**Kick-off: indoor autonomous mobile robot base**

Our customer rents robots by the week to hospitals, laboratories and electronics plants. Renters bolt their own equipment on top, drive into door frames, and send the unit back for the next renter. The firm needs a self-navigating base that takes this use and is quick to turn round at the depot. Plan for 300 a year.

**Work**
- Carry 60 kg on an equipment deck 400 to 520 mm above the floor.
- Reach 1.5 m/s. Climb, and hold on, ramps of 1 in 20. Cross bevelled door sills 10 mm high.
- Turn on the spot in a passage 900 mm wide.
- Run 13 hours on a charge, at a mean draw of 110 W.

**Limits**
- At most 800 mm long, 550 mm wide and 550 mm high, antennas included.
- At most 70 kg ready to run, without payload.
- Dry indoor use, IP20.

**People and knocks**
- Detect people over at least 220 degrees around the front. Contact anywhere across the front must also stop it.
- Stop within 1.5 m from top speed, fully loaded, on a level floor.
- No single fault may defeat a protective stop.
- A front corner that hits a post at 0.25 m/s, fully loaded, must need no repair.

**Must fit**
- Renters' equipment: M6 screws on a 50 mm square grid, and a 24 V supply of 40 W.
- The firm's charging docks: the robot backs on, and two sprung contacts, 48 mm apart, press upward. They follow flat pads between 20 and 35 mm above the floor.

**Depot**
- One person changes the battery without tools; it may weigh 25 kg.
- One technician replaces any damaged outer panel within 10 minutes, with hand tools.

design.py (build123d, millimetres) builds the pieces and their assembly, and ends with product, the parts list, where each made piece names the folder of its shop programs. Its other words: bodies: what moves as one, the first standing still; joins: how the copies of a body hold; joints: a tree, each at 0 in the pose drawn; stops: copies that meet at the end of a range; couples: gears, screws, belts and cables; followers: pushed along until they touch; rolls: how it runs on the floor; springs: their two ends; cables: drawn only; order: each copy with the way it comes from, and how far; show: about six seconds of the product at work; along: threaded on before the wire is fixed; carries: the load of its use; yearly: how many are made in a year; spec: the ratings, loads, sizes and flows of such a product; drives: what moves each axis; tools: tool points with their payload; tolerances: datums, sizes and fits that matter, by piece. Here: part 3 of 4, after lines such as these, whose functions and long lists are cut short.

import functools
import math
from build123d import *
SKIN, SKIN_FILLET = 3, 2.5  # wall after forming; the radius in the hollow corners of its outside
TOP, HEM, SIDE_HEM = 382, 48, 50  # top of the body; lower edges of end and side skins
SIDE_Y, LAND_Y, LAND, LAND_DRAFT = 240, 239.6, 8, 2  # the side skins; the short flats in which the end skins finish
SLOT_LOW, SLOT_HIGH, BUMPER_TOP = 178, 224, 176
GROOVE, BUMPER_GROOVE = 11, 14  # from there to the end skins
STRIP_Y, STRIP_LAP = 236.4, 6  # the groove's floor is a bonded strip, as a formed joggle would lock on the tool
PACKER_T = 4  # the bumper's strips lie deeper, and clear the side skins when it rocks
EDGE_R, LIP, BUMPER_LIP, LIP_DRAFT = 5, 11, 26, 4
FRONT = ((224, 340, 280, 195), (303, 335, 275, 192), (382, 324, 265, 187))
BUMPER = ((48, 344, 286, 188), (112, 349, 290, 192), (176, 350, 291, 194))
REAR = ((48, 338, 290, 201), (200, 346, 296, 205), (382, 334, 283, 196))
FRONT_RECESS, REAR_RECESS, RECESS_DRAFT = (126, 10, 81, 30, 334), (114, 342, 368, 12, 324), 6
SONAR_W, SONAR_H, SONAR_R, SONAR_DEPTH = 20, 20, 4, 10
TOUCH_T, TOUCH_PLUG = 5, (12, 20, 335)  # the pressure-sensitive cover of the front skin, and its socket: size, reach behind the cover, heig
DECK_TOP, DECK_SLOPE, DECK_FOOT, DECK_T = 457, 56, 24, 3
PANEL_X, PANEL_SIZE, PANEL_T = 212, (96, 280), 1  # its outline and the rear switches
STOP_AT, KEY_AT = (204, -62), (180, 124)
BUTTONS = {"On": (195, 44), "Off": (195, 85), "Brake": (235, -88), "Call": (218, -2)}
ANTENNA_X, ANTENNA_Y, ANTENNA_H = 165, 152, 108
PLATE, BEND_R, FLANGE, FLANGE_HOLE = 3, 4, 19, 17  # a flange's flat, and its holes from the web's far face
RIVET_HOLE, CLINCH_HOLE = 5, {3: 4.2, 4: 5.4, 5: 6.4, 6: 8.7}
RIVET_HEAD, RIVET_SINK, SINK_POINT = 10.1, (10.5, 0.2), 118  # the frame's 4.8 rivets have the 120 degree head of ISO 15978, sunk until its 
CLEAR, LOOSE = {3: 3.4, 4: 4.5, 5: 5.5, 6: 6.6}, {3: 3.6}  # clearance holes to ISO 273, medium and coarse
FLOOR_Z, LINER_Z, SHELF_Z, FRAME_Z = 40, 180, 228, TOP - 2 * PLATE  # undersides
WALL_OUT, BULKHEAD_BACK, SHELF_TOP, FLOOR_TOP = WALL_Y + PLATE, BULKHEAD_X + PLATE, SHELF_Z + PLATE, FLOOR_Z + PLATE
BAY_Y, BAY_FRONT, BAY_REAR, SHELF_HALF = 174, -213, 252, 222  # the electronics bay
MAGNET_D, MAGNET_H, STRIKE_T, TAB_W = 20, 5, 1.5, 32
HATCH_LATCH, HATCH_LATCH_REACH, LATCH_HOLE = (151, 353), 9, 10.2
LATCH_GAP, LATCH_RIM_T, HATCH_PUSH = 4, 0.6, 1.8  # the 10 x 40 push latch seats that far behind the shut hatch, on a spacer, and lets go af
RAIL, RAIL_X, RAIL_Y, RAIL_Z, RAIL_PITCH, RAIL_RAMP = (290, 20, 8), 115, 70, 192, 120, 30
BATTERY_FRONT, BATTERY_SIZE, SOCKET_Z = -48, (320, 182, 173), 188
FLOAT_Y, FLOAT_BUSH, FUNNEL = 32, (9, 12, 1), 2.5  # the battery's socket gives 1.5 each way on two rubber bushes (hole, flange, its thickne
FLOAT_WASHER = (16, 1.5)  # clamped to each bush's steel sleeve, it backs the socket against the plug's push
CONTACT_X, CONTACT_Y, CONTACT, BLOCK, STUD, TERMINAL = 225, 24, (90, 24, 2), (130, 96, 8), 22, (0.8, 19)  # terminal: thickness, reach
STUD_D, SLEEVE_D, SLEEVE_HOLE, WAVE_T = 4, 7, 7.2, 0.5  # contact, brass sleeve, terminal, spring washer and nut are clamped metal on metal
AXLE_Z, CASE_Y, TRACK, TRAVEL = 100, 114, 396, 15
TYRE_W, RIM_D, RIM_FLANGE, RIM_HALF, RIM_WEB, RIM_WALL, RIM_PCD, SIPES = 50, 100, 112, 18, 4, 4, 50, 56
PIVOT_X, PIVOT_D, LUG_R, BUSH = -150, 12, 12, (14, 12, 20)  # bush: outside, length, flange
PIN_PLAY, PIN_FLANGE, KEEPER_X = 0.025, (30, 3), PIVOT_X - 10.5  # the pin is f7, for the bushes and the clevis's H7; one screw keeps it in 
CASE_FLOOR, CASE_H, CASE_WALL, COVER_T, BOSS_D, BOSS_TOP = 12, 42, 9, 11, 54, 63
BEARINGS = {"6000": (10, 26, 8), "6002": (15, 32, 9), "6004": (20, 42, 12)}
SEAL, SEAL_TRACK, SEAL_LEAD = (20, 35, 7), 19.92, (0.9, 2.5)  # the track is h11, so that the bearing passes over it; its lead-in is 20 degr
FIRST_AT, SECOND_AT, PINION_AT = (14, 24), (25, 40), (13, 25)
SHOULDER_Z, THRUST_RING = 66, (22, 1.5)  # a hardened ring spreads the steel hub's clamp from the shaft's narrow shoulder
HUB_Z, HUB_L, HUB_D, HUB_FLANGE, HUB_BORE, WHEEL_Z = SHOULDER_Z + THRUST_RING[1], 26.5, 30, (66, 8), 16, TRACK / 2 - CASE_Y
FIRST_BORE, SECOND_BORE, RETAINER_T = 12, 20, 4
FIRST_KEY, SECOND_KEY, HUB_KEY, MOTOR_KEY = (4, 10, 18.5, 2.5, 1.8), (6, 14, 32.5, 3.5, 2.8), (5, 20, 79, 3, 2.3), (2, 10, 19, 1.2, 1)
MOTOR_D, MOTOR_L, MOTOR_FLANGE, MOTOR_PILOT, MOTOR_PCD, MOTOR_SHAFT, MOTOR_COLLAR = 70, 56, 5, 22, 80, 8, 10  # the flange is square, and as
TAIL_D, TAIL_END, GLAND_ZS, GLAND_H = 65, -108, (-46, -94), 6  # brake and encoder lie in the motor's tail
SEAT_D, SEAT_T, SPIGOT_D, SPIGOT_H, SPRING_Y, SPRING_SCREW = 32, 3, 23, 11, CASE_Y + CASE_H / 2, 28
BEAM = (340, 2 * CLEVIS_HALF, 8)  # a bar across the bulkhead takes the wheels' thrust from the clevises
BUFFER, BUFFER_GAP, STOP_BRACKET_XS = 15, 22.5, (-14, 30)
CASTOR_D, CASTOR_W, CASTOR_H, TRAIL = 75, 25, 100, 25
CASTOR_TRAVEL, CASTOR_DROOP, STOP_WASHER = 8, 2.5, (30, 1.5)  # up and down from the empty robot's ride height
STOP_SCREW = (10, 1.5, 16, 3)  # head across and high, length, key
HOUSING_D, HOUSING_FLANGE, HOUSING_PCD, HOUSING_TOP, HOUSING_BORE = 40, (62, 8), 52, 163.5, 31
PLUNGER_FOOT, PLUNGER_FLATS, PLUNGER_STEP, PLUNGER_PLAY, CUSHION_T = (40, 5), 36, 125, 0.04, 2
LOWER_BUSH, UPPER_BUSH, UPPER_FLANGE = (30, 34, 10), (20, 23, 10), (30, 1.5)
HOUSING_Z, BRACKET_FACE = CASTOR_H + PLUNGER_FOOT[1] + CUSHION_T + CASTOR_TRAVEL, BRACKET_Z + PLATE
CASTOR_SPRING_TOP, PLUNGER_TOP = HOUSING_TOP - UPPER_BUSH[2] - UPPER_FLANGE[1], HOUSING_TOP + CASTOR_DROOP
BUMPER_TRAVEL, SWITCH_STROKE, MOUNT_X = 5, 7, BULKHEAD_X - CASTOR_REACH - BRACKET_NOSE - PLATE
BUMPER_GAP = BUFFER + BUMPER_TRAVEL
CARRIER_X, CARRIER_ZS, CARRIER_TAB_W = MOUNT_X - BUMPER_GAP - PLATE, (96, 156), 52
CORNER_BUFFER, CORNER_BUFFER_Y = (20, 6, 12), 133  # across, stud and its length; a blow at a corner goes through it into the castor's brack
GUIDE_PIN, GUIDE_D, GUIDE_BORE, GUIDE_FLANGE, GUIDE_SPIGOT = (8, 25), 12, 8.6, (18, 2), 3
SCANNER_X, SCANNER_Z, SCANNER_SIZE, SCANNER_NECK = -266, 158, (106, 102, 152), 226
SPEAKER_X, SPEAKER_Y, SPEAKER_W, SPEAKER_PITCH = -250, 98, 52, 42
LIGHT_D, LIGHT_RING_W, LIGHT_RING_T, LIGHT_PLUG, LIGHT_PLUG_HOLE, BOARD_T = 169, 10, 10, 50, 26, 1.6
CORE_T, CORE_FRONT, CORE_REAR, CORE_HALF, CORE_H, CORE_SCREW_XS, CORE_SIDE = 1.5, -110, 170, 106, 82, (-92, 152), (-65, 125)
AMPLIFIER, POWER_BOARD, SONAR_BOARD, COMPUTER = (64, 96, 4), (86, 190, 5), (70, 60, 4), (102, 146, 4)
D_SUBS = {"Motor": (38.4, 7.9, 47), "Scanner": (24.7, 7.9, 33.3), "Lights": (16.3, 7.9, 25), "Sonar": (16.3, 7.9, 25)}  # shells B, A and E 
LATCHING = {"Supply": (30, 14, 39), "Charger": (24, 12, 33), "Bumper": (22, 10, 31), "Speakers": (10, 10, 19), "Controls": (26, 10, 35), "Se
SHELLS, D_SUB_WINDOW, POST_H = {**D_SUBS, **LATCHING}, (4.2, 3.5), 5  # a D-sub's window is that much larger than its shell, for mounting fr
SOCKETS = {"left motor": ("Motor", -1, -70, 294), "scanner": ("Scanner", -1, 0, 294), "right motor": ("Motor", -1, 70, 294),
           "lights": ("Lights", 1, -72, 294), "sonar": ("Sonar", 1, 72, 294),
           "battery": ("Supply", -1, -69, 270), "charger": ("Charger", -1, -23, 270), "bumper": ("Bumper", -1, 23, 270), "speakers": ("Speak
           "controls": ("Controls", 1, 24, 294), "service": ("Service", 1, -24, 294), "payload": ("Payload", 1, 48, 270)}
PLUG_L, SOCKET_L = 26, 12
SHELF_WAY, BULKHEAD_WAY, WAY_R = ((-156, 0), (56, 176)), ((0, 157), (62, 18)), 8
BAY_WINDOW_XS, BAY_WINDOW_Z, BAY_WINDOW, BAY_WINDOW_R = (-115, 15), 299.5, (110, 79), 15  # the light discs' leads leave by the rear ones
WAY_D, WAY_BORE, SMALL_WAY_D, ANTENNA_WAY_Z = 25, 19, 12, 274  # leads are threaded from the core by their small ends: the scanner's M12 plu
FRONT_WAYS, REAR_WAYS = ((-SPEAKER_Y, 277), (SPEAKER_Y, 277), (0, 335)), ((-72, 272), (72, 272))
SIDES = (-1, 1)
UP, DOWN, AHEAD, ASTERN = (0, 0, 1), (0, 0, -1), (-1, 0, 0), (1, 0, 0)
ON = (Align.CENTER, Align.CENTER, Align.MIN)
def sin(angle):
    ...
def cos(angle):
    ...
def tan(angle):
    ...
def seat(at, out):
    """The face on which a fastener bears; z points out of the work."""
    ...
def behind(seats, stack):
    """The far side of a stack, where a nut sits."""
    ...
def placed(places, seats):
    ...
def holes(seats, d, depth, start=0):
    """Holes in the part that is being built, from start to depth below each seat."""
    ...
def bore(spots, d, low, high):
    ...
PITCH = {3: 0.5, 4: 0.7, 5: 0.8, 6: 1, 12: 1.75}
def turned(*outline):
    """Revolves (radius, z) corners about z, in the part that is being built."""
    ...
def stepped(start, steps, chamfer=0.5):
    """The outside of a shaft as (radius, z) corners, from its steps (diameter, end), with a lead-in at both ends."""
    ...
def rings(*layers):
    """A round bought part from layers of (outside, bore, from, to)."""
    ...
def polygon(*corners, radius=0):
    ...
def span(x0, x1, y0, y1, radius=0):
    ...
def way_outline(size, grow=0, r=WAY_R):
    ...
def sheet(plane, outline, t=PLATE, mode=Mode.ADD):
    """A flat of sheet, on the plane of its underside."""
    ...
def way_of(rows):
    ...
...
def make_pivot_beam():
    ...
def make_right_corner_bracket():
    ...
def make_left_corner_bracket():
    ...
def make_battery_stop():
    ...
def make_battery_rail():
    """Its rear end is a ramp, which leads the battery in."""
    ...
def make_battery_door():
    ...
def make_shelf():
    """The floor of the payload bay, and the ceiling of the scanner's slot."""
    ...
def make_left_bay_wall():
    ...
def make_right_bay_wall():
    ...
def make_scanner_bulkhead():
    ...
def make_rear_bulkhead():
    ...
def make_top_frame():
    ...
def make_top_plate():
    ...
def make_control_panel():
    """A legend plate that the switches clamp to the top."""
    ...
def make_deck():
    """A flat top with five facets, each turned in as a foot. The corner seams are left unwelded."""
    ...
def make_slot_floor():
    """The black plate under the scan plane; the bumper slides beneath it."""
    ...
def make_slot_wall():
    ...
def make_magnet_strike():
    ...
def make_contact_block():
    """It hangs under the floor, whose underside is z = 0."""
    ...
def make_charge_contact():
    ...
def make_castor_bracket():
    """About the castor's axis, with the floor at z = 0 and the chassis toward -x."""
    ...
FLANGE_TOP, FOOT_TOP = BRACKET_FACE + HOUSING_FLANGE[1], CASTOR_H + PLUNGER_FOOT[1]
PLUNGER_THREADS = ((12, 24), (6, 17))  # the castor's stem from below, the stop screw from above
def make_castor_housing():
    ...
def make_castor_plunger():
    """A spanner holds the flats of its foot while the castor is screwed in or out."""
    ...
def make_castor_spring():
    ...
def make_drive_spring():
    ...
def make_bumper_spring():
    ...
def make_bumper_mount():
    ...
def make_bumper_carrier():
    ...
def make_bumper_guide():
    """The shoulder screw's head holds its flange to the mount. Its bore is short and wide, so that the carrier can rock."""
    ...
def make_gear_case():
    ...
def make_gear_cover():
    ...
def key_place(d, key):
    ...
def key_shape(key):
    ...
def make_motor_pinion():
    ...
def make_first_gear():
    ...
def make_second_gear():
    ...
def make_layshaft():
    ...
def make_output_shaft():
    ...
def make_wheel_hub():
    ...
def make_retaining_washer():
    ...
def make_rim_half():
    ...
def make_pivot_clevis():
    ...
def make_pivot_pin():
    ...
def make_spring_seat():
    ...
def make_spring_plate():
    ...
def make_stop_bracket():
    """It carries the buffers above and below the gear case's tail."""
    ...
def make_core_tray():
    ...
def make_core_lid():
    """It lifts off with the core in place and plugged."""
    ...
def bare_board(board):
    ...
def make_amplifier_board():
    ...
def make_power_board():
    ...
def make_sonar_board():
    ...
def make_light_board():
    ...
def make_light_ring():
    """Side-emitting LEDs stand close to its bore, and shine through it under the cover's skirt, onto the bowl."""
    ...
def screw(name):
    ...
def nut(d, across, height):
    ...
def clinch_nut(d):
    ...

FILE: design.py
@functools.cache
def blind_rivet(grip, sunk=False):
    """As set, with its mandrel."""
    rim = (RIVET_HEAD - RIVET_SINK[0]) / 2 / tan(SINK_POINT / 2) - RIVET_SINK[1]
    head = [(2.4, rim - 1.53), (RIVET_HEAD / 2, rim), (RIVET_HEAD / 2, rim + 0.15), (0, rim + 0.25)] if sunk else [(2.4, 0), (4.75, 0), (4.75, 0.6), (2.5, 1.7), (0, 1.7)]
    with BuildPart() as rivet:
        turned((0, -grip - 5), (2.2, -grip - 5), (3.5, -grip - 1.5), (3.3, -grip), (2.4, -grip), *head)
    return rivet.part


def bearing_ring(name, inner):
    d, outside, width = BEARINGS[name]
    race = d + 0.32 * (outside - d)
    return rings((race, d, 0, width) if inner else (outside, race + 0.5, 0, width))


def make_tyre():
    """200 x 50, foam-filled, with slanted sipes on both shoulders."""
    half, bead, bore_r, foot = TYRE_W / 2, RIM_FLANGE / 2 + 0.5, RIM_D / 2 - 1.5, RIM_HALF + 1.5  # it is stretched onto the rim, and squeezed between its flanges
    with BuildPart() as tyre:
        with BuildSketch(Plane.XZ):
            with BuildLine():
                Polyline((bead, foot), (bore_r, foot), (bore_r, -foot), (bead, -foot))
                for side in SIDES:
                    ThreePointArc((bead, side * foot), (AXLE_Z - 25, side * half), (AXLE_Z - 8, side * (half - 6)))
                ThreePointArc((AXLE_Z - 8, half - 6), (AXLE_Z, 0), (AXLE_Z - 8, 6 - half))
            make_face()
        revolve(axis=Axis.Z)
        for z in (-5, 5):
            turn = Solid.revolve(polygon((AXLE_Z - 2, 0, z - 0.8), (AXLE_Z + 1, 0, z - 0.8), (AXLE_Z + 1, 0, z + 0.8), (AXLE_Z - 2, 0, z + 0.8)), 360, Axis.Z)
            add(turn, mode=Mode.SUBTRACT)
        sipes = [Plane((AXLE_Z - 7, 0, side * 17), x_dir=(-0.7, 0.7, side * 0.7), z_dir=(0.7, 0, side * 0.7)).location * Solid.make_box(26, 1.6, 6, Plane((-13, -0.8, -2))) for side in SIDES]
        add([Rot(0, 0, 360 * (k + 0.5) / SIPES) * sipe for k in range(SIPES) for sipe in sipes], mode=Mode.SUBTRACT)
    return tyre.part


def make_motor():
    """Its mounting face is z = 0, and its leads leave toward +y."""
    with BuildPart() as motor:
        with BuildSketch():
            RectangleRounded(MOTOR_D, MOTOR_D, 6)
        extrude(amount=-MOTOR_FLANGE)
        turned((0, TAIL_END), *stepped(TAIL_END, ((TAIL_D, -MOTOR_L), (MOTOR_D - 0.2, 0), (MOTOR_PILOT - 0.04, 2))), (0, 2))
        for d, z in zip((MOTOR_D, TAIL_D), GLAND_ZS):
            with Locations(Plane((0, d / 2 - 2, z), z_dir=(0, 1, 0))):
                Cylinder(7, GLAND_H + 2, align=ON)
        bore([(0, 0)], MOTOR_COLLAR + 0.1, TAIL_END + 3, 2)
        bore(MOTOR_SPOTS, CLEAR[4], -MOTOR_FLANGE, 0)
    return motor.part


def make_motor_shaft():
    """The pinion goes on with retaining compound, up to its shoulder."""
    with BuildPart() as shaft:
        turned((0, TAIL_END + 4), *stepped(TAIL_END + 4, ((MOTOR_COLLAR, PINION_AT[0]), (MOTOR_SHAFT, PINION_AT[1]))), (0, PINION_AT[1]))
        add(key_place(MOTOR_SHAFT, MOTOR_KEY) * key_shape(MOTOR_KEY))
    return shaft.part


def make_castor_head():
    return rings((12, 0, -9.9, 20), (44, 0, -5, 0), (17, 0, -9.9, -7.9))


def make_castor_fork():
    top, axle, inside, t = -5.2, CASTOR_D / 2 - CASTOR_H, CASTOR_W + 4, 2.5
    with BuildPart() as fork:
        with BuildSketch(Plane.XY.offset(top)):
            Circle(22)
            Rectangle(30, inside + 2 * t)
        extrude(amount=-t)
        for side in SIDES:
            with BuildSketch(Plane.XZ.offset(side * (inside + t) / 2)):
                Polygon((15, top), (-15, top), (-15, top - 10), (TRAIL - 9, axle - 4), (TRAIL + 9, axle + 4), align=None)
                with Locations((TRAIL, axle)):
                    Circle(10)
            extrude(amount=t / 2, both=True)
            add(seat((TRAIL, side * (inside / 2 + t), axle), (0, side, 0)).location * nut(8, 13, 4))
        with Locations(Location((TRAIL, 0, axle), (90, 0, 0))):
            Cylinder(4, inside + 2 * t + 10)
        bore([(0, 0)], 12.2, top - t, top)
    return fork.part


def make_castor_wheel():
    with BuildPart() as wheel:
        Cylinder(CASTOR_D / 2, CASTOR_W)
        fillet(wheel.edges().filter_by(GeomType.CIRCLE), 7)
        Cylinder(CASTOR_D * 0.36, CASTOR_W, mode=Mode.SUBTRACT)
        Cylinder(CASTOR_D * 0.36, CASTOR_W * 0.6)
        Cylinder(9, CASTOR_W + 3.6)
        Cylinder(4.1, 2 * CASTOR_W, mode=Mode.SUBTRACT)
    return wheel.part


def make_scanner_body():
    """It hangs upside down, about its axis."""
    length, width, height = SCANNER_SIZE
    with BuildPart() as body:
        with BuildSketch(Plane.XY.offset(SCANNER_NECK)) as plan:
            Rectangle(length, width)
            fillet(plan.vertices().group_by(Axis.X)[0], 45)
        extrude(amount=SCANNER_Z + height - SCANNER_NECK)
        holes([seat((length / 2, s.origin.Y, s.origin.Z), ASTERN) for s in SCANNER_SCREWS], 5, 9.5)
    return body.part


def make_scanner_window():
    with BuildPart() as window:
        turned((0, SCANNER_Z), (46, SCANNER_Z), (48, SCANNER_Z + 2), (48, LINER_Z + 5), (42, LINER_Z + 6), (27, SCANNER_NECK), (0, SCANNER_NECK))
    return window.part


def make_sonar():
    """A 16 mm transducer in a square rubber mount, whose rim lies on the skin."""
    with BuildPart() as sonar:
        with BuildSketch():
            RectangleRounded(SONAR_W + 3, SONAR_H + 3, SONAR_R + 1.5)
        extrude(amount=1)
        with BuildSketch():
            RectangleRounded(SONAR_W - 1, SONAR_H - 1, SONAR_R)
        extrude(amount=-SONAR_DEPTH)
        bore([(0, 0)], 16, 0.2, 1)
    return sonar.part


def make_touch_cover():
    """It is bonded to the front skin's face, and its socket reaches through the skin."""
    _, low, high, _ = STRIPS["front"]
    with BuildPart() as cover:
        add(end_loft(FRONT, low, high, -TOUCH_T))
        add(seam_drum(way_of(FRONT), GROOVE + LAND + 2), mode=Mode.SUBTRACT)
        add(end_solid(0, FRONT, SLOT_HIGH, TOP, LIP, LIP), mode=Mode.SUBTRACT)
        Box(800, 2 * SIDE_Y, 800, mode=Mode.INTERSECT)
        add(Solid.make_cylinder(TOUCH_PLUG[0] / 2, TOUCH_PLUG[1] + 2, TOUCH_SEAT.offset(-TOUCH_PLUG[1])))
    return cover.part


def make_speaker():
    with BuildPart() as speaker:
        sheet(Plane.XY, span(-SPEAKER_W / 2, SPEAKER_W / 2, -SPEAKER_W / 2, SPEAKER_W / 2, 5), 2)
        turned((0, 2), (24, 2), (15, 16), (20, 16), (20, 30), (0, 30))
        Cone(22, 8, 11, align=ON, mode=Mode.SUBTRACT)
        holes(SPEAKER_SEATS, CLEAR[3], 2)
    return speaker.part


def make_battery():
    """From the middle of its front face's lower edge; a grip at the rear, a blind-mate plug at the front."""
    length, width, height = BATTERY_SIZE
    with BuildPart() as battery:
        Box(length, width, height, align=(Align.MIN, Align.CENTER, Align.MIN))
        fillet(battery.edges().filter_by(Axis.X), 6)
        with Locations((length, -35, height - 45)):
            Box(50, 80, 30, mode=Mode.SUBTRACT)
        with Locations((0, 0, SOCKET_Z - FLOOR_TOP - RAIL[2])):
            Box(8, 84, 22, mode=Mode.SUBTRACT)
            Box(30, 38, 14)
        chamfer(battery.edges().group_by(Axis.X)[0], 1)
    return battery.part


def make_battery_socket():
    with BuildPart() as socket:
        sheet(Plane.XY, span(-40, 40, -13, 13, 3), 3)
        sheet(Plane.XY, span(-22, 22, -10, 10, 2), 24)
        sheet(Plane.XY, span(-19.3, 19.3, -7.3, 7.3), 13, Mode.SUBTRACT)
        chamfer(socket.faces().sort_by(Axis.Z)[0].inner_wires()[0].edges(), FUNNEL)
        bore([(side * FLOAT_Y, 0) for side in SIDES], FLOAT_BUSH[0], 0, 3)
    return socket.part


def shell(kind, grow=0):
    w, h, _ = SHELLS[kind]
    return span(-w / 2 - grow, w / 2 + grow, -h / 2 - grow, h / 2 + grow, 2 + grow)


BARB = (4, 4.5, 2.5, 0.6)  # of a latching socket: width, foot, length, height
HOOD_EAR = 2.5


@functools.cache
def core_socket(kind):
    """The wall's outside is z = 0. A D-sub's shell stands 6 off its flange; a latching socket has a barb."""
    w, h, pitch = SHELLS[kind]
    with BuildPart() as socket:
        sheet(Plane.XY.offset(-CORE_T - 4), span(-pitch / 2 - 3, pitch / 2 + 3, -h / 2 - 2.3, h / 2 + 2.3, 1.5), 4)
        sheet(Plane.XY.offset(-SOCKET_L), shell(kind), SOCKET_L + (6 - CORE_T if kind in D_SUBS else 9))
        bore([(-pitch / 2, 0), (pitch / 2, 0)], 3, -CORE_T - 4, 0)
        if kind in LATCHING:
            width, foot, length, height = BARB
            with BuildSketch(Plane.YZ):
                Polygon((h / 2, foot), (h / 2 + height, foot), (h / 2, foot + length), align=None)
            extrude(amount=width / 2, both=True)
    return socket.part


@functools.cache
def core_plug(kind):
    """A D-sub's hood lies on the posts with two ears; a latching plug has a tongue with a window."""
    w, h, pitch = SHELLS[kind]
    half, foot = (pitch / 2 - 3.2, POST_H) if kind in D_SUBS else (w / 2 + 1.5, 3)
    with BuildPart() as plug:
        with BuildSketch(Plane.XZ):
            Polygon((-half, foot), (half, foot), (half, 14), (min(half, 8.5), PLUG_L), (-min(half, 8.5), PLUG_L), (-half, 14), align=None)
        extrude(amount=h / 2 + (3 if kind in D_SUBS else 1.5), both=True)
        if kind in D_SUBS:
            sheet(Plane.XY.offset(foot), span(-pitch / 2 - 3, pitch / 2 + 3, -h / 2 - 2.3, h / 2 + 2.3, 1.5), HOOD_EAR)
            sheet(Plane.XY.offset(foot - 6), shell(kind, 0.7), 6)
            sheet(Plane.XY.offset(foot - 6), shell(kind, 0.05), 6, Mode.SUBTRACT)
            bore([(-pitch / 2, 0), (pitch / 2, 0)], 3.2, foot, foot + HOOD_EAR)
        else:
            width, start, length, _ = BARB
            sheet(Plane.XY, shell(kind, 0.05), 9, Mode.SUBTRACT)
            sheet(Plane.XZ, span(-width / 2 - 0.2, width / 2 + 0.2, start, start + length + 0.5), -h, Mode.SUBTRACT)
            for side in SIDES:
                sheet(Plane.XZ.offset(-h / 2), span(*sorted((side * (width / 2 + 1.2), side * (width / 2 + 1.8))), 0, 13), -h, Mode.SUBTRACT)
    return plug.part


def make_jack_post():
    with BuildPart() as post:
        add(nut(3, 5, POST_H))
        add(rings((3, 0, -CORE_T - 4, 0.5)))
    return post.part


def make_jack_screw():
    return rings((3, 0, -HOOD_EAR - 3.5, 0), (4.5, 0, 0, 12), (6, 0, 12, 22))


def make_computer():
    with BuildPart() as computer:
        add(bare_board(COMPUTER))
        with Locations((0, 0, BOARD_T)):
            Box(70, 90, 4, align=ON)
            with GridLocations(6.8, 0, 11, 1):
                Box(2, 90, 20, align=ON)
            with GridLocations(0, 120, 1, 2):
                Box(70, 14, 13, align=ON)
    return computer.part


def make_antenna():
    """A whip on its RP-SMA bulkhead socket."""
    with BuildPart() as antenna:
        turned((0, -12), (3.175, -12), (3.175, 0), (5, 0), (5, 6), (4.4, 6.5), (4.7, 8), (4.7, 18), (4.1, 19), (4.8, 21), (4.8, 34), (3.9, 60), (3.9, ANTENNA_H - 3), (2.2, ANTENNA_H), (0, ANTENNA_H))
    return antenna.part


BUTTON_DEPTH = 34


def panel_unit(d, *head, depth=BUTTON_DEPTH):
    """A switch or socket for a round hole: its head as (radius, z) corners above the panel, and its threaded barrel."""
    with BuildPart() as unit:
        turned((0, -depth), (d / 2 - 1, -depth), (d / 2 - 1, -14), (d / 2, -14), (d / 2, 0), *head, (0, head[-1][1]))
    return unit.part


def make_key_switch():
    with BuildPart() as switch:
        add(panel_unit(19, (15, 0), (15, 1), (11.5, 1.5), (11.5, 8), (10.5, 9)))
        with Locations((0, 0, 9)):
            Box(1.6, 9, 8, mode=Mode.SUBTRACT)
    return switch.part


def service_socket(opening):
    with BuildPart() as socket:
        add(panel_unit(20, (13, 0), (13, 4), (12, 5), depth=26))
        sheet(Plane.XY.offset(-7), opening, 12, Mode.SUBTRACT)
    return socket.part


def hinge_leaf(moving):
    """About the pin; the fixed leaf has the pin and the outer knuckles."""
    side, half = (1 if moving else -1), 22
    with BuildPart() as leaf:
        with Locations((HINGE_LEAF / 2 - 4, side * 14.75, 0)):
            Box(HINGE_LEAF, 20.5, 2 * half)
        for low, high in [(-8, 8)] if moving else [(-half, -8.2), (8.2, half)]:
            add(rings((8, 0, low, high)))
            sheet(Plane.XY.offset(low), span(-4, HINGE_LEAF - 4, *sorted((0, side * 5))), high - low)
        add(rings((4.1 if moving else 4, 0, -half, half)), mode=Mode.SUBTRACT if moving else Mode.ADD)
        holes(HINGE_SEATS[moving], RIVET_HOLE, HINGE_LEAF)
    return leaf.part


def make_latch_wing():
    with BuildPart() as wing:
        add(rings((8, 0, -7.1, 4), (14, 0, 3, 5)))
        sheet(Plane.XY.offset(5), span(-13, 13, -2, 2, 1.5), 9)
        sheet(Plane.XY.offset(-9.1), span(-2.5, 2.5, -2.5, 2.5), 2)
    return wing.part


def make_latch_cam():
    """It sits on the spindle's square, and points to +x."""
    with BuildPart() as cam:
        sheet(Plane.XY.offset(-9.1), span(-8, 27, -8, 8, 5), 2)
        sheet(Plane.XY.offset(-9.1), span(-2.5, 2.5, -2.5, 2.5), 2, Mode.SUBTRACT)
    return cam.part


def make_shoulder_screw():
    d, length = GUIDE_PIN
    return rings((6, 0, -11, 0), (d, 0, 0, length), (13, 0, length, length + 5.5))


def make_stop_screw():
    """Its head is low, and stays clear of the slot's floor when a castor of the loaded robot is on its cushion."""
    head, height, length, key = STOP_SCREW
    with BuildPart() as part:
        add(rings((PLUNGER_THREADS[1][0], 0, -length, 0), (head, 0, 0, height)))
        with BuildSketch(Plane.XY.offset(height)):
            RegularPolygon(key / 2, 6, major_radius=False)
        extrude(amount=-key, mode=Mode.SUBTRACT)
    return part.part


def make_bumper_switch():
    """Its M12 barrel points along -z."""
    with BuildPart() as switch:
        Box(20, 20, 24, align=ON)
        add(rings((12, 0, -14, 0)))
        bore([(0, 0)], 7.1, -14, SWITCH_STROKE)
        bore([(0, 0)], 9.1, -2, SWITCH_STROKE)
    return switch.part


def make_switch_plunger():
    return rings((7, 0, CARRIER_X - MOUNT_X, -2), (9, 0, -2, 0))


def make_grommet(hole, panel, passage):
    flange_d = hole + (hole - passage) / 2
    return rings((flange_d, passage, 0, 2), (hole, passage, -panel, 0), (flange_d, passage, -panel - 2, -panel))


def edge_trim(size, r=WAY_R):
    """It lines a cable way in a sheet that lies on z = 0."""
    with BuildPart() as trim:
        sheet(Plane.XY.offset(-1), way_outline(size, 2.5, r), PLATE + 2)
        sheet(Plane.XY, way_outline(size, 3, r).cut(way_outline(size, 0, r)), mode=Mode.SUBTRACT)
        sheet(Plane.XY.offset(-1), way_outline(size, -1, r), PLATE + 2, Mode.SUBTRACT)
    return trim.part


def make_cable_clip():
    """The cable lies along x, on the sheet beside its foot."""
    with BuildPart() as clip:
        sheet(Plane.XY, span(-8, 8, 3, 17, 2), 1.2)
        sheet(Plane.XY, span(-5, 5, 3, 4.2), 6.2)
        sheet(Plane.XY.offset(5), span(-5, 5, -3.5, 4.2), 1.2)
    return clip.part


def make_ring_terminal():
    """Its barrel points along -x."""
    t, reach = TERMINAL
    with BuildPart() as terminal:
        with BuildSketch():
            Circle(4.75)
            Rectangle(10, 5, align=(Align.MAX, Align.CENTER))
            Circle(2.15, mode=Mode.SUBTRACT)
        extrude(amount=t)
        with Locations(Plane((-8, 0, 3), z_dir=AHEAD)):
            Cylinder(3, reach - 8, align=ON)
    return terminal.part


def make_push_button():
    return panel_unit(16, (11.5, 0), (11.5, 0.6), (8.5, 2), (6.5, 2), (6.5, 6), (6, 6.5))

def make_off_button():
    """A collar guards it."""
    return panel_unit(16, (11.5, 0), (11.5, 8.5), (10.2, 8.5), (10.2, 2), (6.5, 2), (6.5, 6), (6, 6.5))


def make_stop_button():
    return panel_unit(16, (11, 0), (11, 3), (15, 3), (15, 13.5), (13.5, 15), (6, 15.8))


def make_push_latch():
    """Its flange lies on z = 0."""
    return rings((10, 0, -40, -8), (10, 6.6, -8, 0), (12.5, 6.6, 0, LATCH_RIM_T))


def dowel(d, length):
    with BuildPart() as pin:
        turned((0, 0), *stepped(0, ((d, length),), d / 10), (0, length))
    return pin.part


# ---- The places of the small parts
def at(places, *location):
    return [Plane(p.location * Location(*location)) for p in places]


def on_top(spots, z=TOP + PANEL_T):
    return [seat((x, y, z), UP) for x, y in spots]


def spotted(places, spots, z, out=UP):
    return placed(places, [seat((x, y, z), out) for x, y in spots])


def strip_places(deeper=0, t=SKIN):
    return [Plane.XZ.offset(STRIP_Y - deeper - t), Plane.XZ.offset(deeper - STRIP_Y)]


FLIP = (180, 0, 0)
MAGNET_SEATS = [target for _, _, target in MAGNETS]
SONAR_SEATS = [*sonar_seats(BUMPER), *sonar_seats(REAR)]
LATCH_SEAT = behind([HATCH_SEAT], -LATCH_GAP)[0]
SMALL_BEARINGS = [p for place in LAYSHAFTS for z in (CASE_FLOOR - BEARINGS["6000"][2], CASE_H) for p in at([place], (0, 0, z))]
INNER_BEARINGS, OUTER_BEARINGS = at(DRIVES, (0, 0, CASE_FLOOR - BEARINGS["6002"][2])), at(DRIVES, (0, 0, CASE_H))
PIVOT_BUSHES = placed(DRIVES, [seat((PIVOT_X, 0, 0), DOWN), seat((PIVOT_X, 0, CASE_H), UP)])
RIMS = placed(WHEELS, [Plane((0, 0, WHEEL_Z), x_dir=ASTERN, z_dir=way) for way in (DOWN, UP)])
RETAINERS, STOP_WASHERS = at(WHEELS, (0, 0, HUB_Z + HUB_L)), at(CASTORS, (0, 0, PLUNGER_TOP))
CASTOR_WHEELS = at(FORKS, (TRAIL, 0, CASTOR_D / 2 - CASTOR_H), (90, 0, 0))
ALL_BUFFERS = [*BUFFERS, *DOOR_BUFFERS, *BUMPER_BUFFERS]
GUIDE_PINS = behind(GUIDES, -BUMPER_GAP)
BUTTON_SEATS = dict(zip(BUTTONS, on_top(BUTTONS.values())))
STOP_SEAT, KEY_SEAT = on_top([STOP_AT, KEY_AT])
GROMMETS = [*[seat((BAY_FRONT, y, z), AHEAD) for y, z in FRONT_WAYS], *[seat((BAY_REAR, y, z), ASTERN) for y, z in REAR_WAYS], *SERVICE_WAYS]
BY_SHELL = {kind: [SOCKET_PLACES[name] for name in SOCKETS if SOCKETS[name][0] == kind] for kind in SHELLS}
POSTS = socket_screw_seats(D_SUBS)
JACK_SCREWS = [s.offset(POST_H + HOOD_EAR) for s in POSTS]
STANDOFFS = [s.offset(-BOARD_T - STANDOFF) for s in (*CORE_BOARD_SCREWS, *SONAR_BOARD_SCREWS[4:])]
LONG_STANDOFFS = [s.offset(-BOARD_T - LONG_STANDOFF) for s in SONAR_BOARD_SCREWS[:4]]
TERMINALS, STUD_WASHERS = [[Plane((CONTACT_X + way * STUD, side * CONTACT_Y, FLOOR_Z)) for side in SIDES] for way in SIDES]
SLEEVES, WAVE_WASHERS = [[s.offset(CONTACT[2] + z) for s in STUDS] for z in (0, BLOCK[2] + TERMINAL[0])]
LEAD_Z = 300  # the light discs' leads run along the bay's walls
# Two clips inside the bumper's recess hold the outer sonars' leads to the skin, clear of the castors' sweep: radius, angle from the middle, height
SONAR_CLIP_R, SONAR_CLIP_ANGLE, SONAR_CLIP_Z = FRONT_RECESS[4] - SKIN - 0.1, 3.5, 70
SONAR_CLIPS = [Plane((-SONAR_CLIP_R * cos(a), SONAR_CLIP_R * sin(a), SONAR_CLIP_Z), x_dir=(-sin(a), -cos(a), 0), z_dir=(cos(a), -sin(a), 0)) for a in (-SONAR_CLIP_ANGLE, SONAR_CLIP_ANGLE)]
CLIPS = [*[Plane((x, side * CONTACT_Y, FLOOR_TOP), x_dir=(side, 0, 0)) for side in SIDES for x in (-110, 130)],
         *[Plane((100, side * BAY_Y, LEAD_Z), x_dir=(-side, 0, 0), z_dir=(0, -side, 0)) for side in SIDES], *SONAR_CLIPS]

SCREWS = {
    "Rail screw": ("ISO7045 M3x10", RAIL_SCREWS),
    "Block screw": ("ISO7045 M3x10", BLOCK_SCREWS),
    "Battery socket screw": ("ISO7380 M4x12", BATTERY_SOCKET_SCREWS),
    "Motor screw, thread lock": ("ISO4762 M4x12", spotted(MOTORS, MOTOR_SPOTS, -MOTOR_FLANGE, DOWN)),
    "Keeper screw, thread lock": ("ISO7380 M4x8", placed(DRIVES, [KEEPER_SEAT.offset(PIN_FLANGE[1])])),
    "Castor screw, thread lock": ("ISO7380 M6x12", CASTOR_SCREWS),
    "Cover screw": ("ISO4762 M4x20", spotted(DRIVES, COVER_SPOTS, CASE_H + COVER_T)),
    "Rim screw, thread lock": ("ISO4762 M6x16", spotted(WHEELS, RIM_SPOTS, WHEEL_Z + RIM_WEB)),
    "Retaining screw, thread lock": ("ISO7380 M6x16", [s.offset(RETAINER_T) for s in RETAINERS]),
    "Seat screw": ("ISO4762 M4x16", [s.offset(SPIGOT_H) for s in SPRING_SEATS]),
    "Clevis screw, thread lock": ("ISO7380 M5x20", CLEVIS_SCREWS),
    "Beam screw, thread lock": ("ISO7380 M5x16", BEAM_SCREWS),
    "Spring plate screw, thread lock": ("ISO7380 M5x12", SPRING_PLATE_SCREWS),
    "Housing screw, thread lock": ("ISO7380 M5x12", placed(CASTORS, HOUSING_SEATS)),
    "Mount screw, thread lock": ("ISO7380 M5x12", MOUNT_SCREWS),
    "Bumper screw": ("ISO7380 M4x10", [s.offset(0.8) for s in bumper_screw_seats()]),
    "Scanner screw, thread lock": ("ISO7380 M5x12", SCANNER_SCREWS),
    "Speaker screw": ("ISO7045 M3x5", SPEAKER_SCREWS),
    "Board screw": ("ISO7045 M3x6", [*CORE_BOARD_SCREWS, *SONAR_BOARD_SCREWS]),
    "Socket screw": ("ISO7045 M3x6", socket_screw_seats(LATCHING)),
    "Light screw": ("ISO7045 M3x12", light_screw_seats(LIGHTS)),
    "Core screw": ("ISO7380 M4x12", CORE_SCREWS),
    "Top screw": ("ISO10642 M4x12", TOP_SCREWS),
    "Deck screw": ("ISO7380 M5x16", DECK_SCREWS),
}
# Self-clinching nuts: thread, and seats on the far face of the stack
CLINCH_NUTS = {
    "Battery socket nut": (4, behind(FLOATS, PLATE)),
    "Castor nut": (6, behind(CASTOR_SCREWS, 2 * PLATE)),
    "Grid nut": (6, behind(GRID_SEATS, DECK_T)),
    "Beam nut": (5, behind(BEAM_SCREWS, BEAM[2] + 2 * PLATE)),
    "Core nut": (4, behind(CORE_SCREWS, 2 * CORE_T + 2 * PLATE)),
    "Spring plate nut": (5, behind(SPRING_PLATE_SCREWS, 3 * PLATE)),
    "Seat nut": (4, at(SPRING_PLATES, (0, 0, PLATE))),
    "Bracket nut": (5, behind(MOUNT_SCREWS, 2 * PLATE)),
    "Bumper nut": (4, behind(bumper_screw_seats(), SKIN + PLATE + 0.04)),
    "Top nut": (4, behind(TOP_SCREWS, 2 * PLATE)),
    "Deck nut": (5, behind(DECK_SCREWS, DECK_T + 3 * PLATE)),
}
# Loose nuts: thread, width across flats, height, and seats
NUTS = {
    "Contact nut": (4, 7, 3.2, [s.offset(WAVE_T) for s in WAVE_WASHERS]),
    "Buffer nut": (4, 7, 5, behind(ALL_BUFFERS, PLATE)),
    "Guide nut": (6, 10, 7, behind(GUIDE_PINS, PLATE)),
    "Corner buffer nut": (6, 10, 7, behind(CORNER_BUFFERS, PLATE)),
    "Switch nut": (12, 17, 3, behind(SWITCH_PLACES, PLATE)),
    "Panel nut": (16, 19, 3, [*behind([STOP_SEAT, *BUTTON_SEATS.values()], PANEL_T + PLATE), *behind([LATCH_PLACE], PLATE)]),
    "Key switch nut": (19, 22, 3, behind([KEY_SEAT], PANEL_T + PLATE)),
    "Service nut": (20, 24, 3, behind([*SERVICE_PLACES, PAYLOAD_PLACE], PLATE)),
    "Antenna nut": (6.35, 8, 2, behind(ANTENNAS, PLATE)),
}


def screws(name):
    size, seats = SCREWS[name]
    return [s * screw(size) for s in seats]


def clinch_nuts(name):
    d, seats = CLINCH_NUTS[name]
    return [s * clinch_nut(d) for s in seats]


def nuts(name):
    *sizes, seats = NUTS[name]
    return [s * nut(*sizes) for s in seats]


def rivets(name):
    return [s * blind_rivet(2 * PLATE) for s in RIVETS[name]]


def each(places, piece):
    return [place * piece for place in places]


if __name__ == "__main__":
    assembly = Compound(children=[
        Location() * make_floor_pan(),  # Floor pan-1
        Location() * make_left_wall(),  # Left wall-1
        Location() * make_right_wall(),  # Right wall-1
        Location() * make_front_bulkhead(),  # Front bulkhead-1
        Location() * make_pivot_beam(),  # Pivot beam-1
        Location() * make_left_corner_bracket(),  # Left corner bracket-1
        Location() * make_right_corner_bracket(),  # Right corner bracket-1
        Location() * make_battery_stop(),  # Battery stop-1
        Location() * make_shelf(),  # Shelf-1
        Location() * make_left_bay_wall(),  # Left bay wall-1
        Location() * make_right_bay_wall(),  # Right bay wall-1
        Location() * make_scanner_bulkhead(),  # Scanner bulkhead-1
        Location() * make_rear_bulkhead(),  # Rear bulkhead-1
        Location() * make_slot_floor(),  # Slot floor-1
        Location() * make_slot_wall(),  # Slot wall-1
        Location() * make_top_frame(),  # Top frame-1
        Location() * make_top_plate(),  # Top plate-1
        Location() * make_control_panel(),  # Control panel-1
        Location() * make_deck(),  # Deck-1
        *rivets("Floor rivet"),  # Floor rivet
        *rivets("Bulkhead rivet"),  # Bulkhead rivet
        *rivets("Battery stop rivet"),  # Battery stop rivet
        *rivets("Stop bracket rivet"),  # Stop bracket rivet
        *rivets("Corner bracket rivet"),  # Corner bracket rivet
        *rivets("Bay floor rivet"),  # Bay floor rivet
        *rivets("Bay corner rivet"),  # Bay corner rivet
        *rivets("Slot floor rivet"),  # Slot floor rivet
        *rivets("Slot wall rivet"),  # Slot wall rivet
        *rivets("Shelf rivet"),  # Shelf rivet
        *each(FRAME_RIVETS, blind_rivet(2 * PLATE, True)),  # Frame rivet
        *screws("Beam screw, thread lock"),  # Beam screw, thread lock
        *clinch_nuts("Beam nut"),  # Beam nut
        *screws("Top screw"),  # Top screw
        *clinch_nuts("Top nut"),  # Top nut
        *screws("Deck screw"),  # Deck screw
        *clinch_nuts("Deck nut"),  # Deck nut
        *clinch_nuts("Grid nut"),  # Grid nut
        *each(GROMMETS, make_grommet(WAY_D, PLATE, WAY_BORE)),  # Grommet
        ANTENNA_WAY * make_grommet(SMALL_WAY_D, CORE_T, 8),  # Small grommet-1
        SHELF_WAY_PLACE * edge_trim(SHELF_WAY[1]),  # Shelf edge trim-1
        BULKHEAD_WAY_PLACE * edge_trim(BULKHEAD_WAY[1]),  # Bulkhead edge trim-1
        *each(BAY_WAY_PLACES, edge_trim(BAY_WINDOW, BAY_WINDOW_R)),  # Bay edge trim
        *each(CLIPS, make_cable_clip()),  # Cable clip

        *each(DRIVES, make_gear_case()),  # Gear case
        *each(DRIVES, make_gear_cover()),  # Gear cover
        *screws("Cover screw"),  # Cover screw
        *each(spotted(DRIVES, DOWEL_SPOTS, CASE_H - 8), dowel(4, 16)),  # Cover dowel
        *each(MOTORS, make_motor()),  # Motor
        *screws("Motor screw, thread lock"),  # Motor screw, thread lock
        *each(ROTORS, make_motor_shaft()),  # Motor rotor
        *each(ROTORS, make_motor_pinion()),  # Motor pinion
        *each(LAYSHAFTS, make_layshaft()),  # Layshaft
        *each(LAYSHAFTS, make_first_gear()),  # First gear
        *each(placed(LAYSHAFTS, [key_place(FIRST_BORE, FIRST_KEY)]), key_shape(FIRST_KEY)),  # First key
        *each(SMALL_BEARINGS, bearing_ring("6000", True)),  # Layshaft bearing inner ring
        *each(SMALL_BEARINGS, bearing_ring("6000", False)),  # Layshaft bearing outer ring
        *each(WHEELS, make_output_shaft()),  # Output shaft
        *each(WHEELS, make_second_gear()),  # Second gear
        *each(placed(WHEELS, [key_place(SECOND_BORE, SECOND_KEY)]), key_shape(SECOND_KEY)),  # Second key
        *each(INNER_BEARINGS, bearing_ring("6002", True)),  # Case bearing inner ring
        *each(INNER_BEARINGS, bearing_ring("6002", False)),  # Case bearing outer ring
        *each(OUTER_BEARINGS, bearing_ring("6004", True)),  # Cover bearing inner ring
        *each(OUTER_BEARINGS, bearing_ring("6004", False)),  # Cover bearing outer ring
        *each(at(DRIVES, (0, 0, BOSS_TOP), FLIP), rings((SEAL[1], SEAL_TRACK, 0, 2), (SEAL[1], SEAL[1] - 4, 2, SEAL[2]), (SEAL[0] + 4, SEAL_TRACK, 2, SEAL[2] - 1))),  # Shaft seal
        *each(at(WHEELS, (0, 0, SHOULDER_Z)), rings((THRUST_RING[0], HUB_BORE + 0.05, 0, THRUST_RING[1]))),  # Thrust ring
        *each(WHEELS, make_wheel_hub()),  # Wheel hub
        *each(placed(WHEELS, [key_place(HUB_BORE, HUB_KEY)]), key_shape(HUB_KEY)),  # Hub key
        *each(RIMS, make_rim_half()),  # Rim half
        *each(at(WHEELS, (0, 0, WHEEL_Z)), make_tyre()),  # Tyre
        *screws("Rim screw, thread lock"),  # Rim screw, thread lock
        *each(RETAINERS, make_retaining_washer()),  # Retaining washer
        *screws("Retaining screw, thread lock"),  # Retaining screw, thread lock
        *each(PIVOT_BUSHES, rings((BUSH[2], PIVOT_D + 0.04, 0, 1), (BUSH[0], PIVOT_D + 0.04, 1 - BUSH[1], 0))),  # Pivot bush
        *each(DRIVES, make_pivot_clevis()),  # Pivot clevis
        *each(at(DRIVES, (PIVOT_X, 0, 0)), make_pivot_pin()),  # Pivot pin
        *screws("Keeper screw, thread lock"),  # Keeper screw, thread lock
        *screws("Clevis screw, thread lock"),  # Clevis screw, thread lock
        *each(SPRING_SEATS, make_spring_seat()),  # Spring seat
        *screws("Seat screw"),  # Seat screw
        *clinch_nuts("Seat nut"),  # Seat nut
        *each(at(SPRING_SEATS[:2], (0, 0, SEAT_T)), make_drive_spring()),  # Drive spring
        *each(SPRING_PLATES, make_spring_plate()),  # Spring plate
        *screws("Spring plate screw, thread lock"),  # Spring plate screw, thread lock
        *clinch_nuts("Spring plate nut"),  # Spring plate nut
        *each(STOP_BRACKETS, make_stop_bracket()),  # Stop bracket
        *each(ALL_BUFFERS, rings((BUFFER, 0, 0, BUFFER), (4, 0, -10, 0))),  # Rubber buffer
        *nuts("Buffer nut"),  # Buffer nut

        *each(CASTORS, make_castor_bracket()),  # Castor bracket
        *screws("Castor screw, thread lock"),  # Castor screw, thread lock
        *clinch_nuts("Castor nut"),  # Castor nut
        *each(CASTORS, make_castor_housing()),  # Castor housing
        *screws("Housing screw, thread lock"),  # Housing screw, thread lock
        *each(at(CASTORS, (0, 0, HOUSING_Z)), rings((LOWER_BUSH[1], LOWER_BUSH[0] + 0.02, 0, LOWER_BUSH[2]))),  # Lower castor bush
        *each(at(CASTORS, (0, 0, HOUSING_TOP - UPPER_BUSH[2]), FLIP), rings((UPPER_FLANGE[0], UPPER_BUSH[0] + 0.02, 0, UPPER_FLANGE[1]), (UPPER_BUSH[1], UPPER_BUSH[0] + 0.02, -UPPER_BUSH[2], 0))),  # Upper castor bush
        *each(CASTORS, make_castor_plunger()),  # Castor plunger
        *each(at(CASTORS, (0, 0, FOOT_TOP)), rings((PLUNGER_FOOT[0], LOWER_BUSH[0], 0, CUSHION_T))),  # Castor cushion
        *each(at(CASTORS, (0, 0, PLUNGER_STEP)), make_castor_spring()),  # Castor spring
        *each(STOP_WASHERS, rings((STOP_WASHER[0], 6.4, 0, STOP_WASHER[1]))),  # Stop washer
        *each(at(STOP_WASHERS, (0, 0, STOP_WASHER[1])), make_stop_screw()),  # Stop screw, thread lock
        *each(FORKS, make_castor_head()),  # Castor head
        *each(FORKS, make_castor_fork()),  # Castor fork
        *each(CASTOR_WHEELS, make_castor_wheel()),  # Castor wheel

        Location() * make_bumper_mount(),  # Bumper mount-1
        *screws("Mount screw, thread lock"),  # Mount screw, thread lock
        *clinch_nuts("Bracket nut"),  # Bracket nut
        *each(GUIDES, make_bumper_guide()),  # Bumper guide
        *each(GUIDES, make_bumper_spring()),  # Bumper spring
        *each(GUIDE_PINS, make_shoulder_screw()),  # Shoulder screw
        *nuts("Guide nut"),  # Guide nut
        *each(SWITCH_PLACES, make_bumper_switch()),  # Bumper switch
        *each(SWITCH_PLACES, make_switch_plunger()),  # Switch plunger
        *nuts("Switch nut"),  # Switch nut
        Location() * make_bumper_carrier(),  # Bumper carrier-1
        *each(CORNER_BUFFERS, rings((CORNER_BUFFER[0], 0, 0, BUFFER), (CORNER_BUFFER[1], 0, -CORNER_BUFFER[2], 0))),  # Corner buffer
        *nuts("Corner buffer nut"),  # Corner buffer nut
        *each(bumper_screw_seats(), rings((9, 4.3, 0, 1))),  # Bumper washer
        *screws("Bumper screw"),  # Bumper screw
        *clinch_nuts("Bumper nut"),  # Bumper nut

        *each(RAILS, make_battery_rail()),  # Battery rail
        *screws("Rail screw"),  # Rail screw
        Location((BATTERY_FRONT, 0, FLOOR_TOP + RAIL[2])) * make_battery(),  # Battery-1
        BATTERY_SOCKET * make_battery_socket(),  # Battery socket-1
        *each(FLOATS, rings((FLOAT_BUSH[0], 4.2, 0, 3), (FLOAT_BUSH[1], 4.2, 3, 3 + FLOAT_BUSH[2]))),  # Float bush
        *each(FLOAT_WASHERS, rings((FLOAT_WASHER[0], 4.3, 0, FLOAT_WASHER[1]))),  # Float washer
        *screws("Battery socket screw"),  # Battery socket screw
        *clinch_nuts("Battery socket nut"),  # Battery socket nut
        Location() * make_battery_door(),  # Battery door-1
        *each(HINGES, hinge_leaf(False)),  # Hinge fixed leaf
        *each(HINGES, hinge_leaf(True)),  # Hinge moving leaf
        *each([*HINGE_RIVETS[0], *HINGE_RIVETS[1]], blind_rivet(PLATE + HINGE_LEAF)),  # Hinge rivet
        LATCH_PLACE * rings((20, 8.1, 0, 3), (16, 8.1, -7, 0)),  # Door latch-1
        LATCH_PLACE * make_latch_wing(),  # Latch wing-1
        LATCH_PLACE * make_latch_cam(),  # Latch cam-1
        Location((CONTACT_X, 0, FLOOR_Z)) * make_contact_block(),  # Contact block-1
        *screws("Block screw"),  # Block screw
        *each(CONTACTS, make_charge_contact()),  # Charge contact
        *each(STUDS, rings((STUD_D, 0, 0, 16))),  # Contact stud
        *each(SLEEVES, rings((SLEEVE_D, 4.2, 0, BLOCK[2]))),  # Contact sleeve
        *each(TERMINALS, make_ring_terminal()),  # Ring terminal
        *each(STUD_WASHERS, rings((9, 4.3, 0, TERMINAL[0]))),  # Contact washer
        *each(WAVE_WASHERS, rings((9, 4.3, 0, WAVE_T))),  # Spring washer
        *nuts("Contact nut"),  # Contact nut

        Location() * make_core_tray(),  # Core tray-1
        Location() * make_core_lid(),  # Core lid-1
        *screws("Core screw"),  # Core screw
        *clinch_nuts("Core nut"),  # Core nut
        *each(AMPLIFIERS, make_amplifier_board()),  # Amplifier board
        POWER_PLACE * make_power_board(),  # Power board-1
        COMPUTER_PLACE * make_computer(),  # Computer-1
        *each(SONAR_BOARDS, make_sonar_board()),  # Sonar board
        *each(STANDOFFS, rings((CLINCH_HOLE[3], 3, 0, STANDOFF))),  # Standoff
        *each(LONG_STANDOFFS, rings((CLINCH_HOLE[3], 3, 0, LONG_STANDOFF))),  # Long standoff
        *screws("Board screw"),  # Board screw
        *each(BY_SHELL["Motor"], core_socket("Motor")),  # Motor core socket
        *each(BY_SHELL["Motor"], core_plug("Motor")),  # Motor plug
        *each(BY_SHELL["Scanner"], core_socket("Scanner")),  # Scanner core socket
        *each(BY_SHELL["Scanner"], core_plug("Scanner")),  # Scanner plug
        *each(BY_SHELL["Lights"], core_socket("Lights")),  # Lights core socket
        *each(BY_SHELL["Lights"], core_plug("Lights")),  # Lights plug
        *each(BY_SHELL["Sonar"], core_socket("Sonar")),  # Sonar core socket
        *each(BY_SHELL["Sonar"], core_plug("Sonar")),  # Sonar plug
        *each(BY_SHELL["Supply"], core_socket("Supply")),  # Supply core socket
        *each(BY_SHELL["Supply"], core_plug("Supply")),  # Supply plug
        *each(BY_SHELL["Charger"], core_socket("Charger")),  # Charger core socket
        *each(BY_SHELL["Charger"], core_plug("Charger")),  # Charger plug
        *each(BY_SHELL["Bumper"], core_socket("Bumper")),  # Bumper core socket
        *each(BY_SHELL["Bumper"], core_plug("Bumper")),  # Bumper plug
        *each(BY_SHELL["Speakers"], core_socket("Speakers")),  # Speakers core socket
        *each(BY_SHELL["Speakers"], core_plug("Speakers")),  # Speakers plug
        *each(BY_SHELL["Controls"], core_socket("Controls")),  # Controls core socket
        *each(BY_SHELL["Controls"], core_plug("Controls")),  # Controls plug
        *each(BY_SHELL["Service"], core_socket("Service")),  # Service core socket
        *each(BY_SHELL["Service"], core_plug("Service")),  # Service plug
        *each(BY_SHELL["Payload"], core_socket("Payload")),  # Payload core socket
        *each(BY_SHELL["Payload"], core_plug("Payload")),  # Payload plug
        *each(POSTS, make_jack_post()),  # Jack post
        *each(JACK_SCREWS, make_jack_screw()),  # Jack screw
        *screws("Socket screw"),  # Socket screw
        Location((SCANNER_X, 0, 0)) * make_scanner_body(),  # Scanner-1
        Location((SCANNER_X, 0, 0)) * make_scanner_window(),  # Scanner window-1
        *screws("Scanner screw, thread lock"),  # Scanner screw, thread lock
        *each(SONAR_SEATS, make_sonar()),  # Sonar
        *each(SPEAKERS, make_speaker()),  # Speaker
        *screws("Speaker screw"),  # Speaker screw
        *each(ANTENNAS, make_antenna()),  # Antenna
        *nuts("Antenna nut"),  # Antenna nut
        STOP_SEAT * make_stop_button(),  # Emergency stop button-1
        BUTTON_SEATS["On"] * make_push_button(),  # On button-1
        BUTTON_SEATS["Off"] * make_off_button(),  # Off button-1
        BUTTON_SEATS["Brake"] * make_push_button(),  # Brake release button-1
        BUTTON_SEATS["Call"] * make_push_button(),  # Call button-1
        *nuts("Panel nut"),  # Panel nut
        KEY_SEAT * make_key_switch(),  # Key switch-1
        *nuts("Key switch nut"),  # Key switch nut
        SERVICE_PLACES[0] * service_socket(span(-6, 6, -4.5, 4.5)),  # Ethernet socket-1
        SERVICE_PLACES[1] * service_socket(span(-6, 6, -6, 6, 5.9)),  # Joystick socket-1
        PAYLOAD_PLACE * service_socket(span(-5, 5, -5, 5, 4.9)),  # Payload socket-1
        *nuts("Service nut"),  # Service nut

        Location() * make_front_skin(),  # Front skin-1
        Location() * make_touch_cover(),  # Touch cover-1
        Location() * make_bumper_skin(),  # Bumper skin-1
        Location() * make_rear_band(),  # Rear band-1

        Location() * make_left_corner_skin(),  # Left corner skin-1
        Location() * make_right_corner_skin(),  # Right corner skin-1
        Location() * make_door_skin(),  # Door skin-1
        Location() * make_left_side_skin(),  # Left side skin-1
        Location() * make_right_side_skin(),  # Right side skin-1
        Location() * make_hatch(),  # Hatch-1
        *each(strip_places(), make_front_strip()),  # Front strip
        *each(strip_places(0, PACKER_T), make_bumper_packer()),  # Bumper packer
        *each(strip_places(PACKER_T), make_bumper_strip()),  # Bumper strip
        *each(strip_places(), make_band_strip()),  # Band strip
        *each(strip_places(), make_corner_strip()),  # Corner strip
        *each([*MAGNET_SEATS, HATCH_SEAT], make_magnet_strike()),  # Magnet strike
        *each(MAGNET_SEATS, rings((MAGNET_D, 0, STRIKE_T, STRIKE_T + MAGNET_H))),  # Pot magnet
        LATCH_SEAT * rings((15, LATCH_HOLE, LATCH_GAP - HATCH_LATCH_REACH, 0)),  # Latch spacer-1
        LATCH_SEAT * make_push_latch(),  # Push latch-1
        LATCH_SEAT * rings((6.5, 0, -4, LATCH_GAP - STRIKE_T)),  # Push latch plunger-1
        *each(LIGHTS, make_light_board()),  # Light board
        *each(at(LIGHTS, (0, 0, BOARD_T)), make_light_ring()),  # Light ring
        *each(at(LIGHTS, (0, 0, BOARD_T + LIGHT_RING_T + SKIN)), make_disc_cover()),  # Disc cover
        *screws("Light screw"),  # Light screw
    ])


# ---- The product
HANDS = ("left", "right")
CORNERS = ("front left", "front right", "rear left", "rear right")
SHEET, BAR, GEAR_STEEL, ACETAL = "aluminium 5052-H32", "aluminium 6061-T6", "case-hardening steel 16MnCr5", "acetal (POM)"
BRACKET_STEEL, TURNED_STEEL, HUB_STEEL = "structural steel S355", "stainless steel 303", "steel C45"  # the S355 sheet is the cold-forming grade, S355MC to EN 10149-2
RED, GREY, BLACK = "#b01c22 plastic", "#c3c6ca plastic", "#17181b plastic"
MADE = {
    (SHEET, "aluminium"): ["Floor pan", "Left wall", "Right wall", "Front bulkhead", "Battery stop", "Battery door", "Left bay wall", "Right bay wall", "Scanner bulkhead", "Rear bulkhead",
                           "Top frame", "Left corner bracket", "Right corner bracket", "Bumper mount", "Stop bracket", "Spring plate", "Core tray", "Core lid"],
    ("steel DC01", "#343437 paint"): ["Deck"],
    (BRACKET_STEEL, "zinc steel"): ["Castor bracket"],
    (SHEET, "#9da0a5 paint"): ["Control panel"],
    (SHEET, "#0e0e10 paint"): ["Shelf", "Slot floor", "Slot wall"],
    (BRACKET_STEEL, "#0e0e10 paint"): ["Bumper carrier"],
    (SHEET, "#c3c6ca paint"): ["Top plate"],
    (BAR, "aluminium"): ["Gear case", "Gear cover", "Pivot beam", "Pivot clevis", "Rim half", "Castor housing"],
    (HUB_STEEL, "zinc steel"): ["Wheel hub"],
    (GEAR_STEEL, "steel"): ["Motor pinion", "First gear", "Second gear", "Layshaft", "Output shaft"],
    (TURNED_STEEL, "stainless steel"): ["Castor plunger", "Pivot pin"],
    ("stainless steel 304", "stainless steel"): ["Retaining washer"],
    ("spring steel", "steel"): ["Drive spring", "Castor spring", "Bumper spring"],
    ("galvanised steel DX51D", "zinc steel"): ["Magnet strike"],
    ("copper", "nickel"): ["Charge contact"],
    (ACETAL, "black plastic"): ["Battery rail", "Contact block", "Spring seat", "Bumper guide"],
    ("ABS", RED): ["Front skin", "Bumper skin", "Rear band", "Left corner skin", "Right corner skin", "Door skin", "Front strip", "Bumper strip", "Bumper packer", "Band strip", "Corner strip"],
    ("ABS", GREY): ["Left side skin", "Right side skin", "Hatch"],
    ("ABS", BLACK): ["Disc cover"],
    ("acrylic", "clear"): ["Light ring"],
    ("FR4", "green plastic"): ["Amplifier board", "Power board", "Sonar board"],
    ("FR4", "white plastic"): ["Light board"],
}


def thread(male, d, start, end, pitch=None):
    return {"male": male, "d": d, "pitch": pitch or PITCH[d], "from": list(start), "to": list(end)}


def axial(male, d, start, end, pitch=None, spots=((0, 0),)):
    return [thread(male, d, (x, y, start), (x, y, end), pitch) for x, y in spots]


def bought(name, material, finish, grams, threads=None, **words):
    return {"bought": name, "material": material, "finish": finish, "grams": grams, **({"threads": threads} if threads else {}), **words}


def panel_nut(name, pitch):
    d, across, height, _ = NUTS[name]
    return bought(f"panel nut M{d:g} x {pitch:g}", "brass", "nickel", round((0.87 * across ** 2 - 0.79 * d ** 2) * height * 0.0085, 1), axial(False, d, 0, height, pitch))


def button(name, colour, grams=12):
    return bought(name, "PA6", f"{colour} plastic", grams, axial(True, 16, 0, -14, 1))


MOTOR = "brushless servo motor 24 V 200 W, 0.6 N m at 3500 rpm, flange 70, with Hall sensors, 512-line encoder and spring-applied stopping brake 0.5 N m, 24 V 6 W"
CASTOR, PUSH_LATCH = "swivel castor 75 x 25 with M12 stem, 60 kg", "magnetic push latch 10 x 40, drill-in"
SHELL_NAMES = {"Motor": "13W3 D-sub, 3 contacts of 40 A and 10 of 5 A,", "Scanner": "26-pin high-density D-sub", "Lights": "9-pin D-sub", "Sonar": "15-pin high-density D-sub",
               "Supply": "latching 2-pole 75 A, with 4 data pins,", "Charger": "latching 2-pole 50 A",
               **{kind: f"latching 2 x {n} pins, 4.2 pitch, 9 A," for kind, n in (("Speakers", 2), ("Payload", 3), ("Bumper", 5), ("Controls", 6), ("Service", 7))}}
SCANNER, SWITCH = "safety laser scanner 250 degrees, 15 m, with two encoder inputs that switch its fields, 24 V 8 W", "plunger limit switch M12, normally closed, 24 V 2 A"
HINGE, LATCH, LINED = "butt hinge 44 x 50, steel", "quarter-turn latch with wing, M16", "mild steel strip with sintered bronze and PTFE lining"
BOUGHT = {
    **{name: {"bought": size} for name, (size, _) in SCREWS.items()},
    **{name: {"bought": f"CLINCH M{d}"} for name, (d, _) in CLINCH_NUTS.items()},
    **{name: bought("ISO 15977 blind rivet 4.8 x 12 with its mandrel", "aluminium", "aluminium", 1.4, set=True) for name in RIVETS},
    **{f"{name} bearing {ring} ring": {"bought": f"BEARING {size}"} for name, size in (("Layshaft", 6000), ("Case", 6002), ("Cover", 6004)) for ring in ("inner", "outer")},
    **{f"{name} key": bought(f"parallel key DIN 6885 A {key[0]} x {key[0]} x {key[1]}", "steel C45", "steel", round(key[0] ** 2 * key[1] * 0.0072, 1))
       for name, key in (("First", FIRST_KEY), ("Second", SECOND_KEY), ("Hub", HUB_KEY))},
    **{f"{kind} core socket": bought(f"{name} panel socket", "PBT-GF30", "black plastic", 9, axial(False, 3, -CORE_T, -CORE_T - 4, spots=[(side * SHELLS[kind][2] / 2, 0) for side in SIDES]))
       for kind, name in SHELL_NAMES.items()},
    **{f"{kind} plug": bought(f"{name} cable plug, keyed", "PA6", "dark grey plastic", 14) for kind, name in SHELL_NAMES.items()},
    "Frame rivet": bought("ISO 15978 countersunk blind rivet 4.8 x 10 with its mandrel", "aluminium", "aluminium", 1.3, set=True),
    "Hinge rivet": bought("ISO 15977 blind rivet 4.8 x 10 with its mandrel", "aluminium", "aluminium", 1.3, set=True),
    "Bumper screw": {"bought": SCREWS["Bumper screw"][0], "finish": "blackened steel"},
    "Top screw": {"bought": SCREWS["Top screw"][0], "finish": "blackened steel"},
    "Standoff": {"bought": "STANDOFF M3x10"}, "Long standoff": {"bought": "STANDOFF M3x16"}, "Cover dowel": {"bought": "ISO2338 4x16"},
    "Contact stud": {"bought": "STUD M4x16"}, "Contact washer": {"bought": "ISO7089 M4"}, "Spring washer": {"bought": "DIN137 M4"},
    "Contact sleeve": bought("spacer sleeve 4.2 x 7 x 8, brass, tinned", "brass", "tin", 1.7),
    "Float bush": bought("rubber grommet 9 x 3 with bonded steel sleeve for M4", "rubber", "black rubber", 0.5),
    "Float washer": bought("large washer DIN 522, 4.3 x 16 x 1.5", "mild steel S235", "zinc steel", 2.2),
    "Stop washer": bought("large washer DIN 522, 6.4 x 30 x 1.5", "mild steel S235", "zinc steel", 7.9),
    "Stop screw, thread lock": bought("ultra-low head socket screw M6 x 16, head 10 x 1.5", "steel", "zinc steel", 4.3, axial(True, 6, 0, -STOP_SCREW[2])),
    "Thrust ring": bought("support ring DIN 988 S 16 x 22 x 1.5, hardened to 44-49 HRC", "spring steel", "steel", 2.1),
    "Jack post": bought("D-sub jack post M3, 5 high", "brass", "nickel", 1, [*axial(True, 3, 0, -CORE_T - 4), *axial(False, 3, POST_H, 0.5)]),
    "Jack screw": bought("knurled thumb screw M3 for a D-sub hood", "brass", "nickel", 4, axial(True, 3, -HOOD_EAR + 0.5, -HOOD_EAR - 3.5)),
    "Contact nut": {"bought": "ISO4032 M4"}, "Buffer nut": {"bought": "ISO10511 M4"}, "Guide nut": {"bought": "ISO7040 M6"}, "Corner buffer nut": {"bought": "ISO7040 M6"},
    "Switch nut": panel_nut("Switch nut", 1), "Panel nut": panel_nut("Panel nut", 1), "Key switch nut": panel_nut("Key switch nut", 1),
    "Service nut": panel_nut("Service nut", 1), "Antenna nut": panel_nut("Antenna nut", 0.7),
    "Grommet": bought("open rubber grommet, hole 25, bore 19, for 3 mm sheet", "rubber", "black rubber", 2.6),
    "Bumper washer": bought("rubber washer 4.3 x 9 x 1", "rubber EPDM", "black rubber", 0.1),
    "Small grommet": bought("open rubber grommet, hole 12, bore 8, for 1.5 mm sheet", "rubber", "black rubber", 0.7),
    "Shelf edge trim": bought("rubber grommet strip for 3 mm sheet, 450 long", "rubber", "black rubber", 5),
    "Bulkhead edge trim": bought("rubber grommet strip for 3 mm sheet, 145 long", "rubber", "black rubber", 1.6),
    "Bay edge trim": bought("rubber grommet strip for 3 mm sheet, 350 long", "rubber", "black rubber", 3.9),
    "Cable clip": bought("self-adhesive cable clip, 5 mm", "PA6", "black plastic", 0.5),
    "Ring terminal": bought("ring terminal M4 for 2.5 mm2, 27 A", "copper", "tin", 1.5),
    "Motor": bought(MOTOR, "aluminium", "black paint", 1450), "Motor rotor": bought(MOTOR, "steel", "steel", 78),
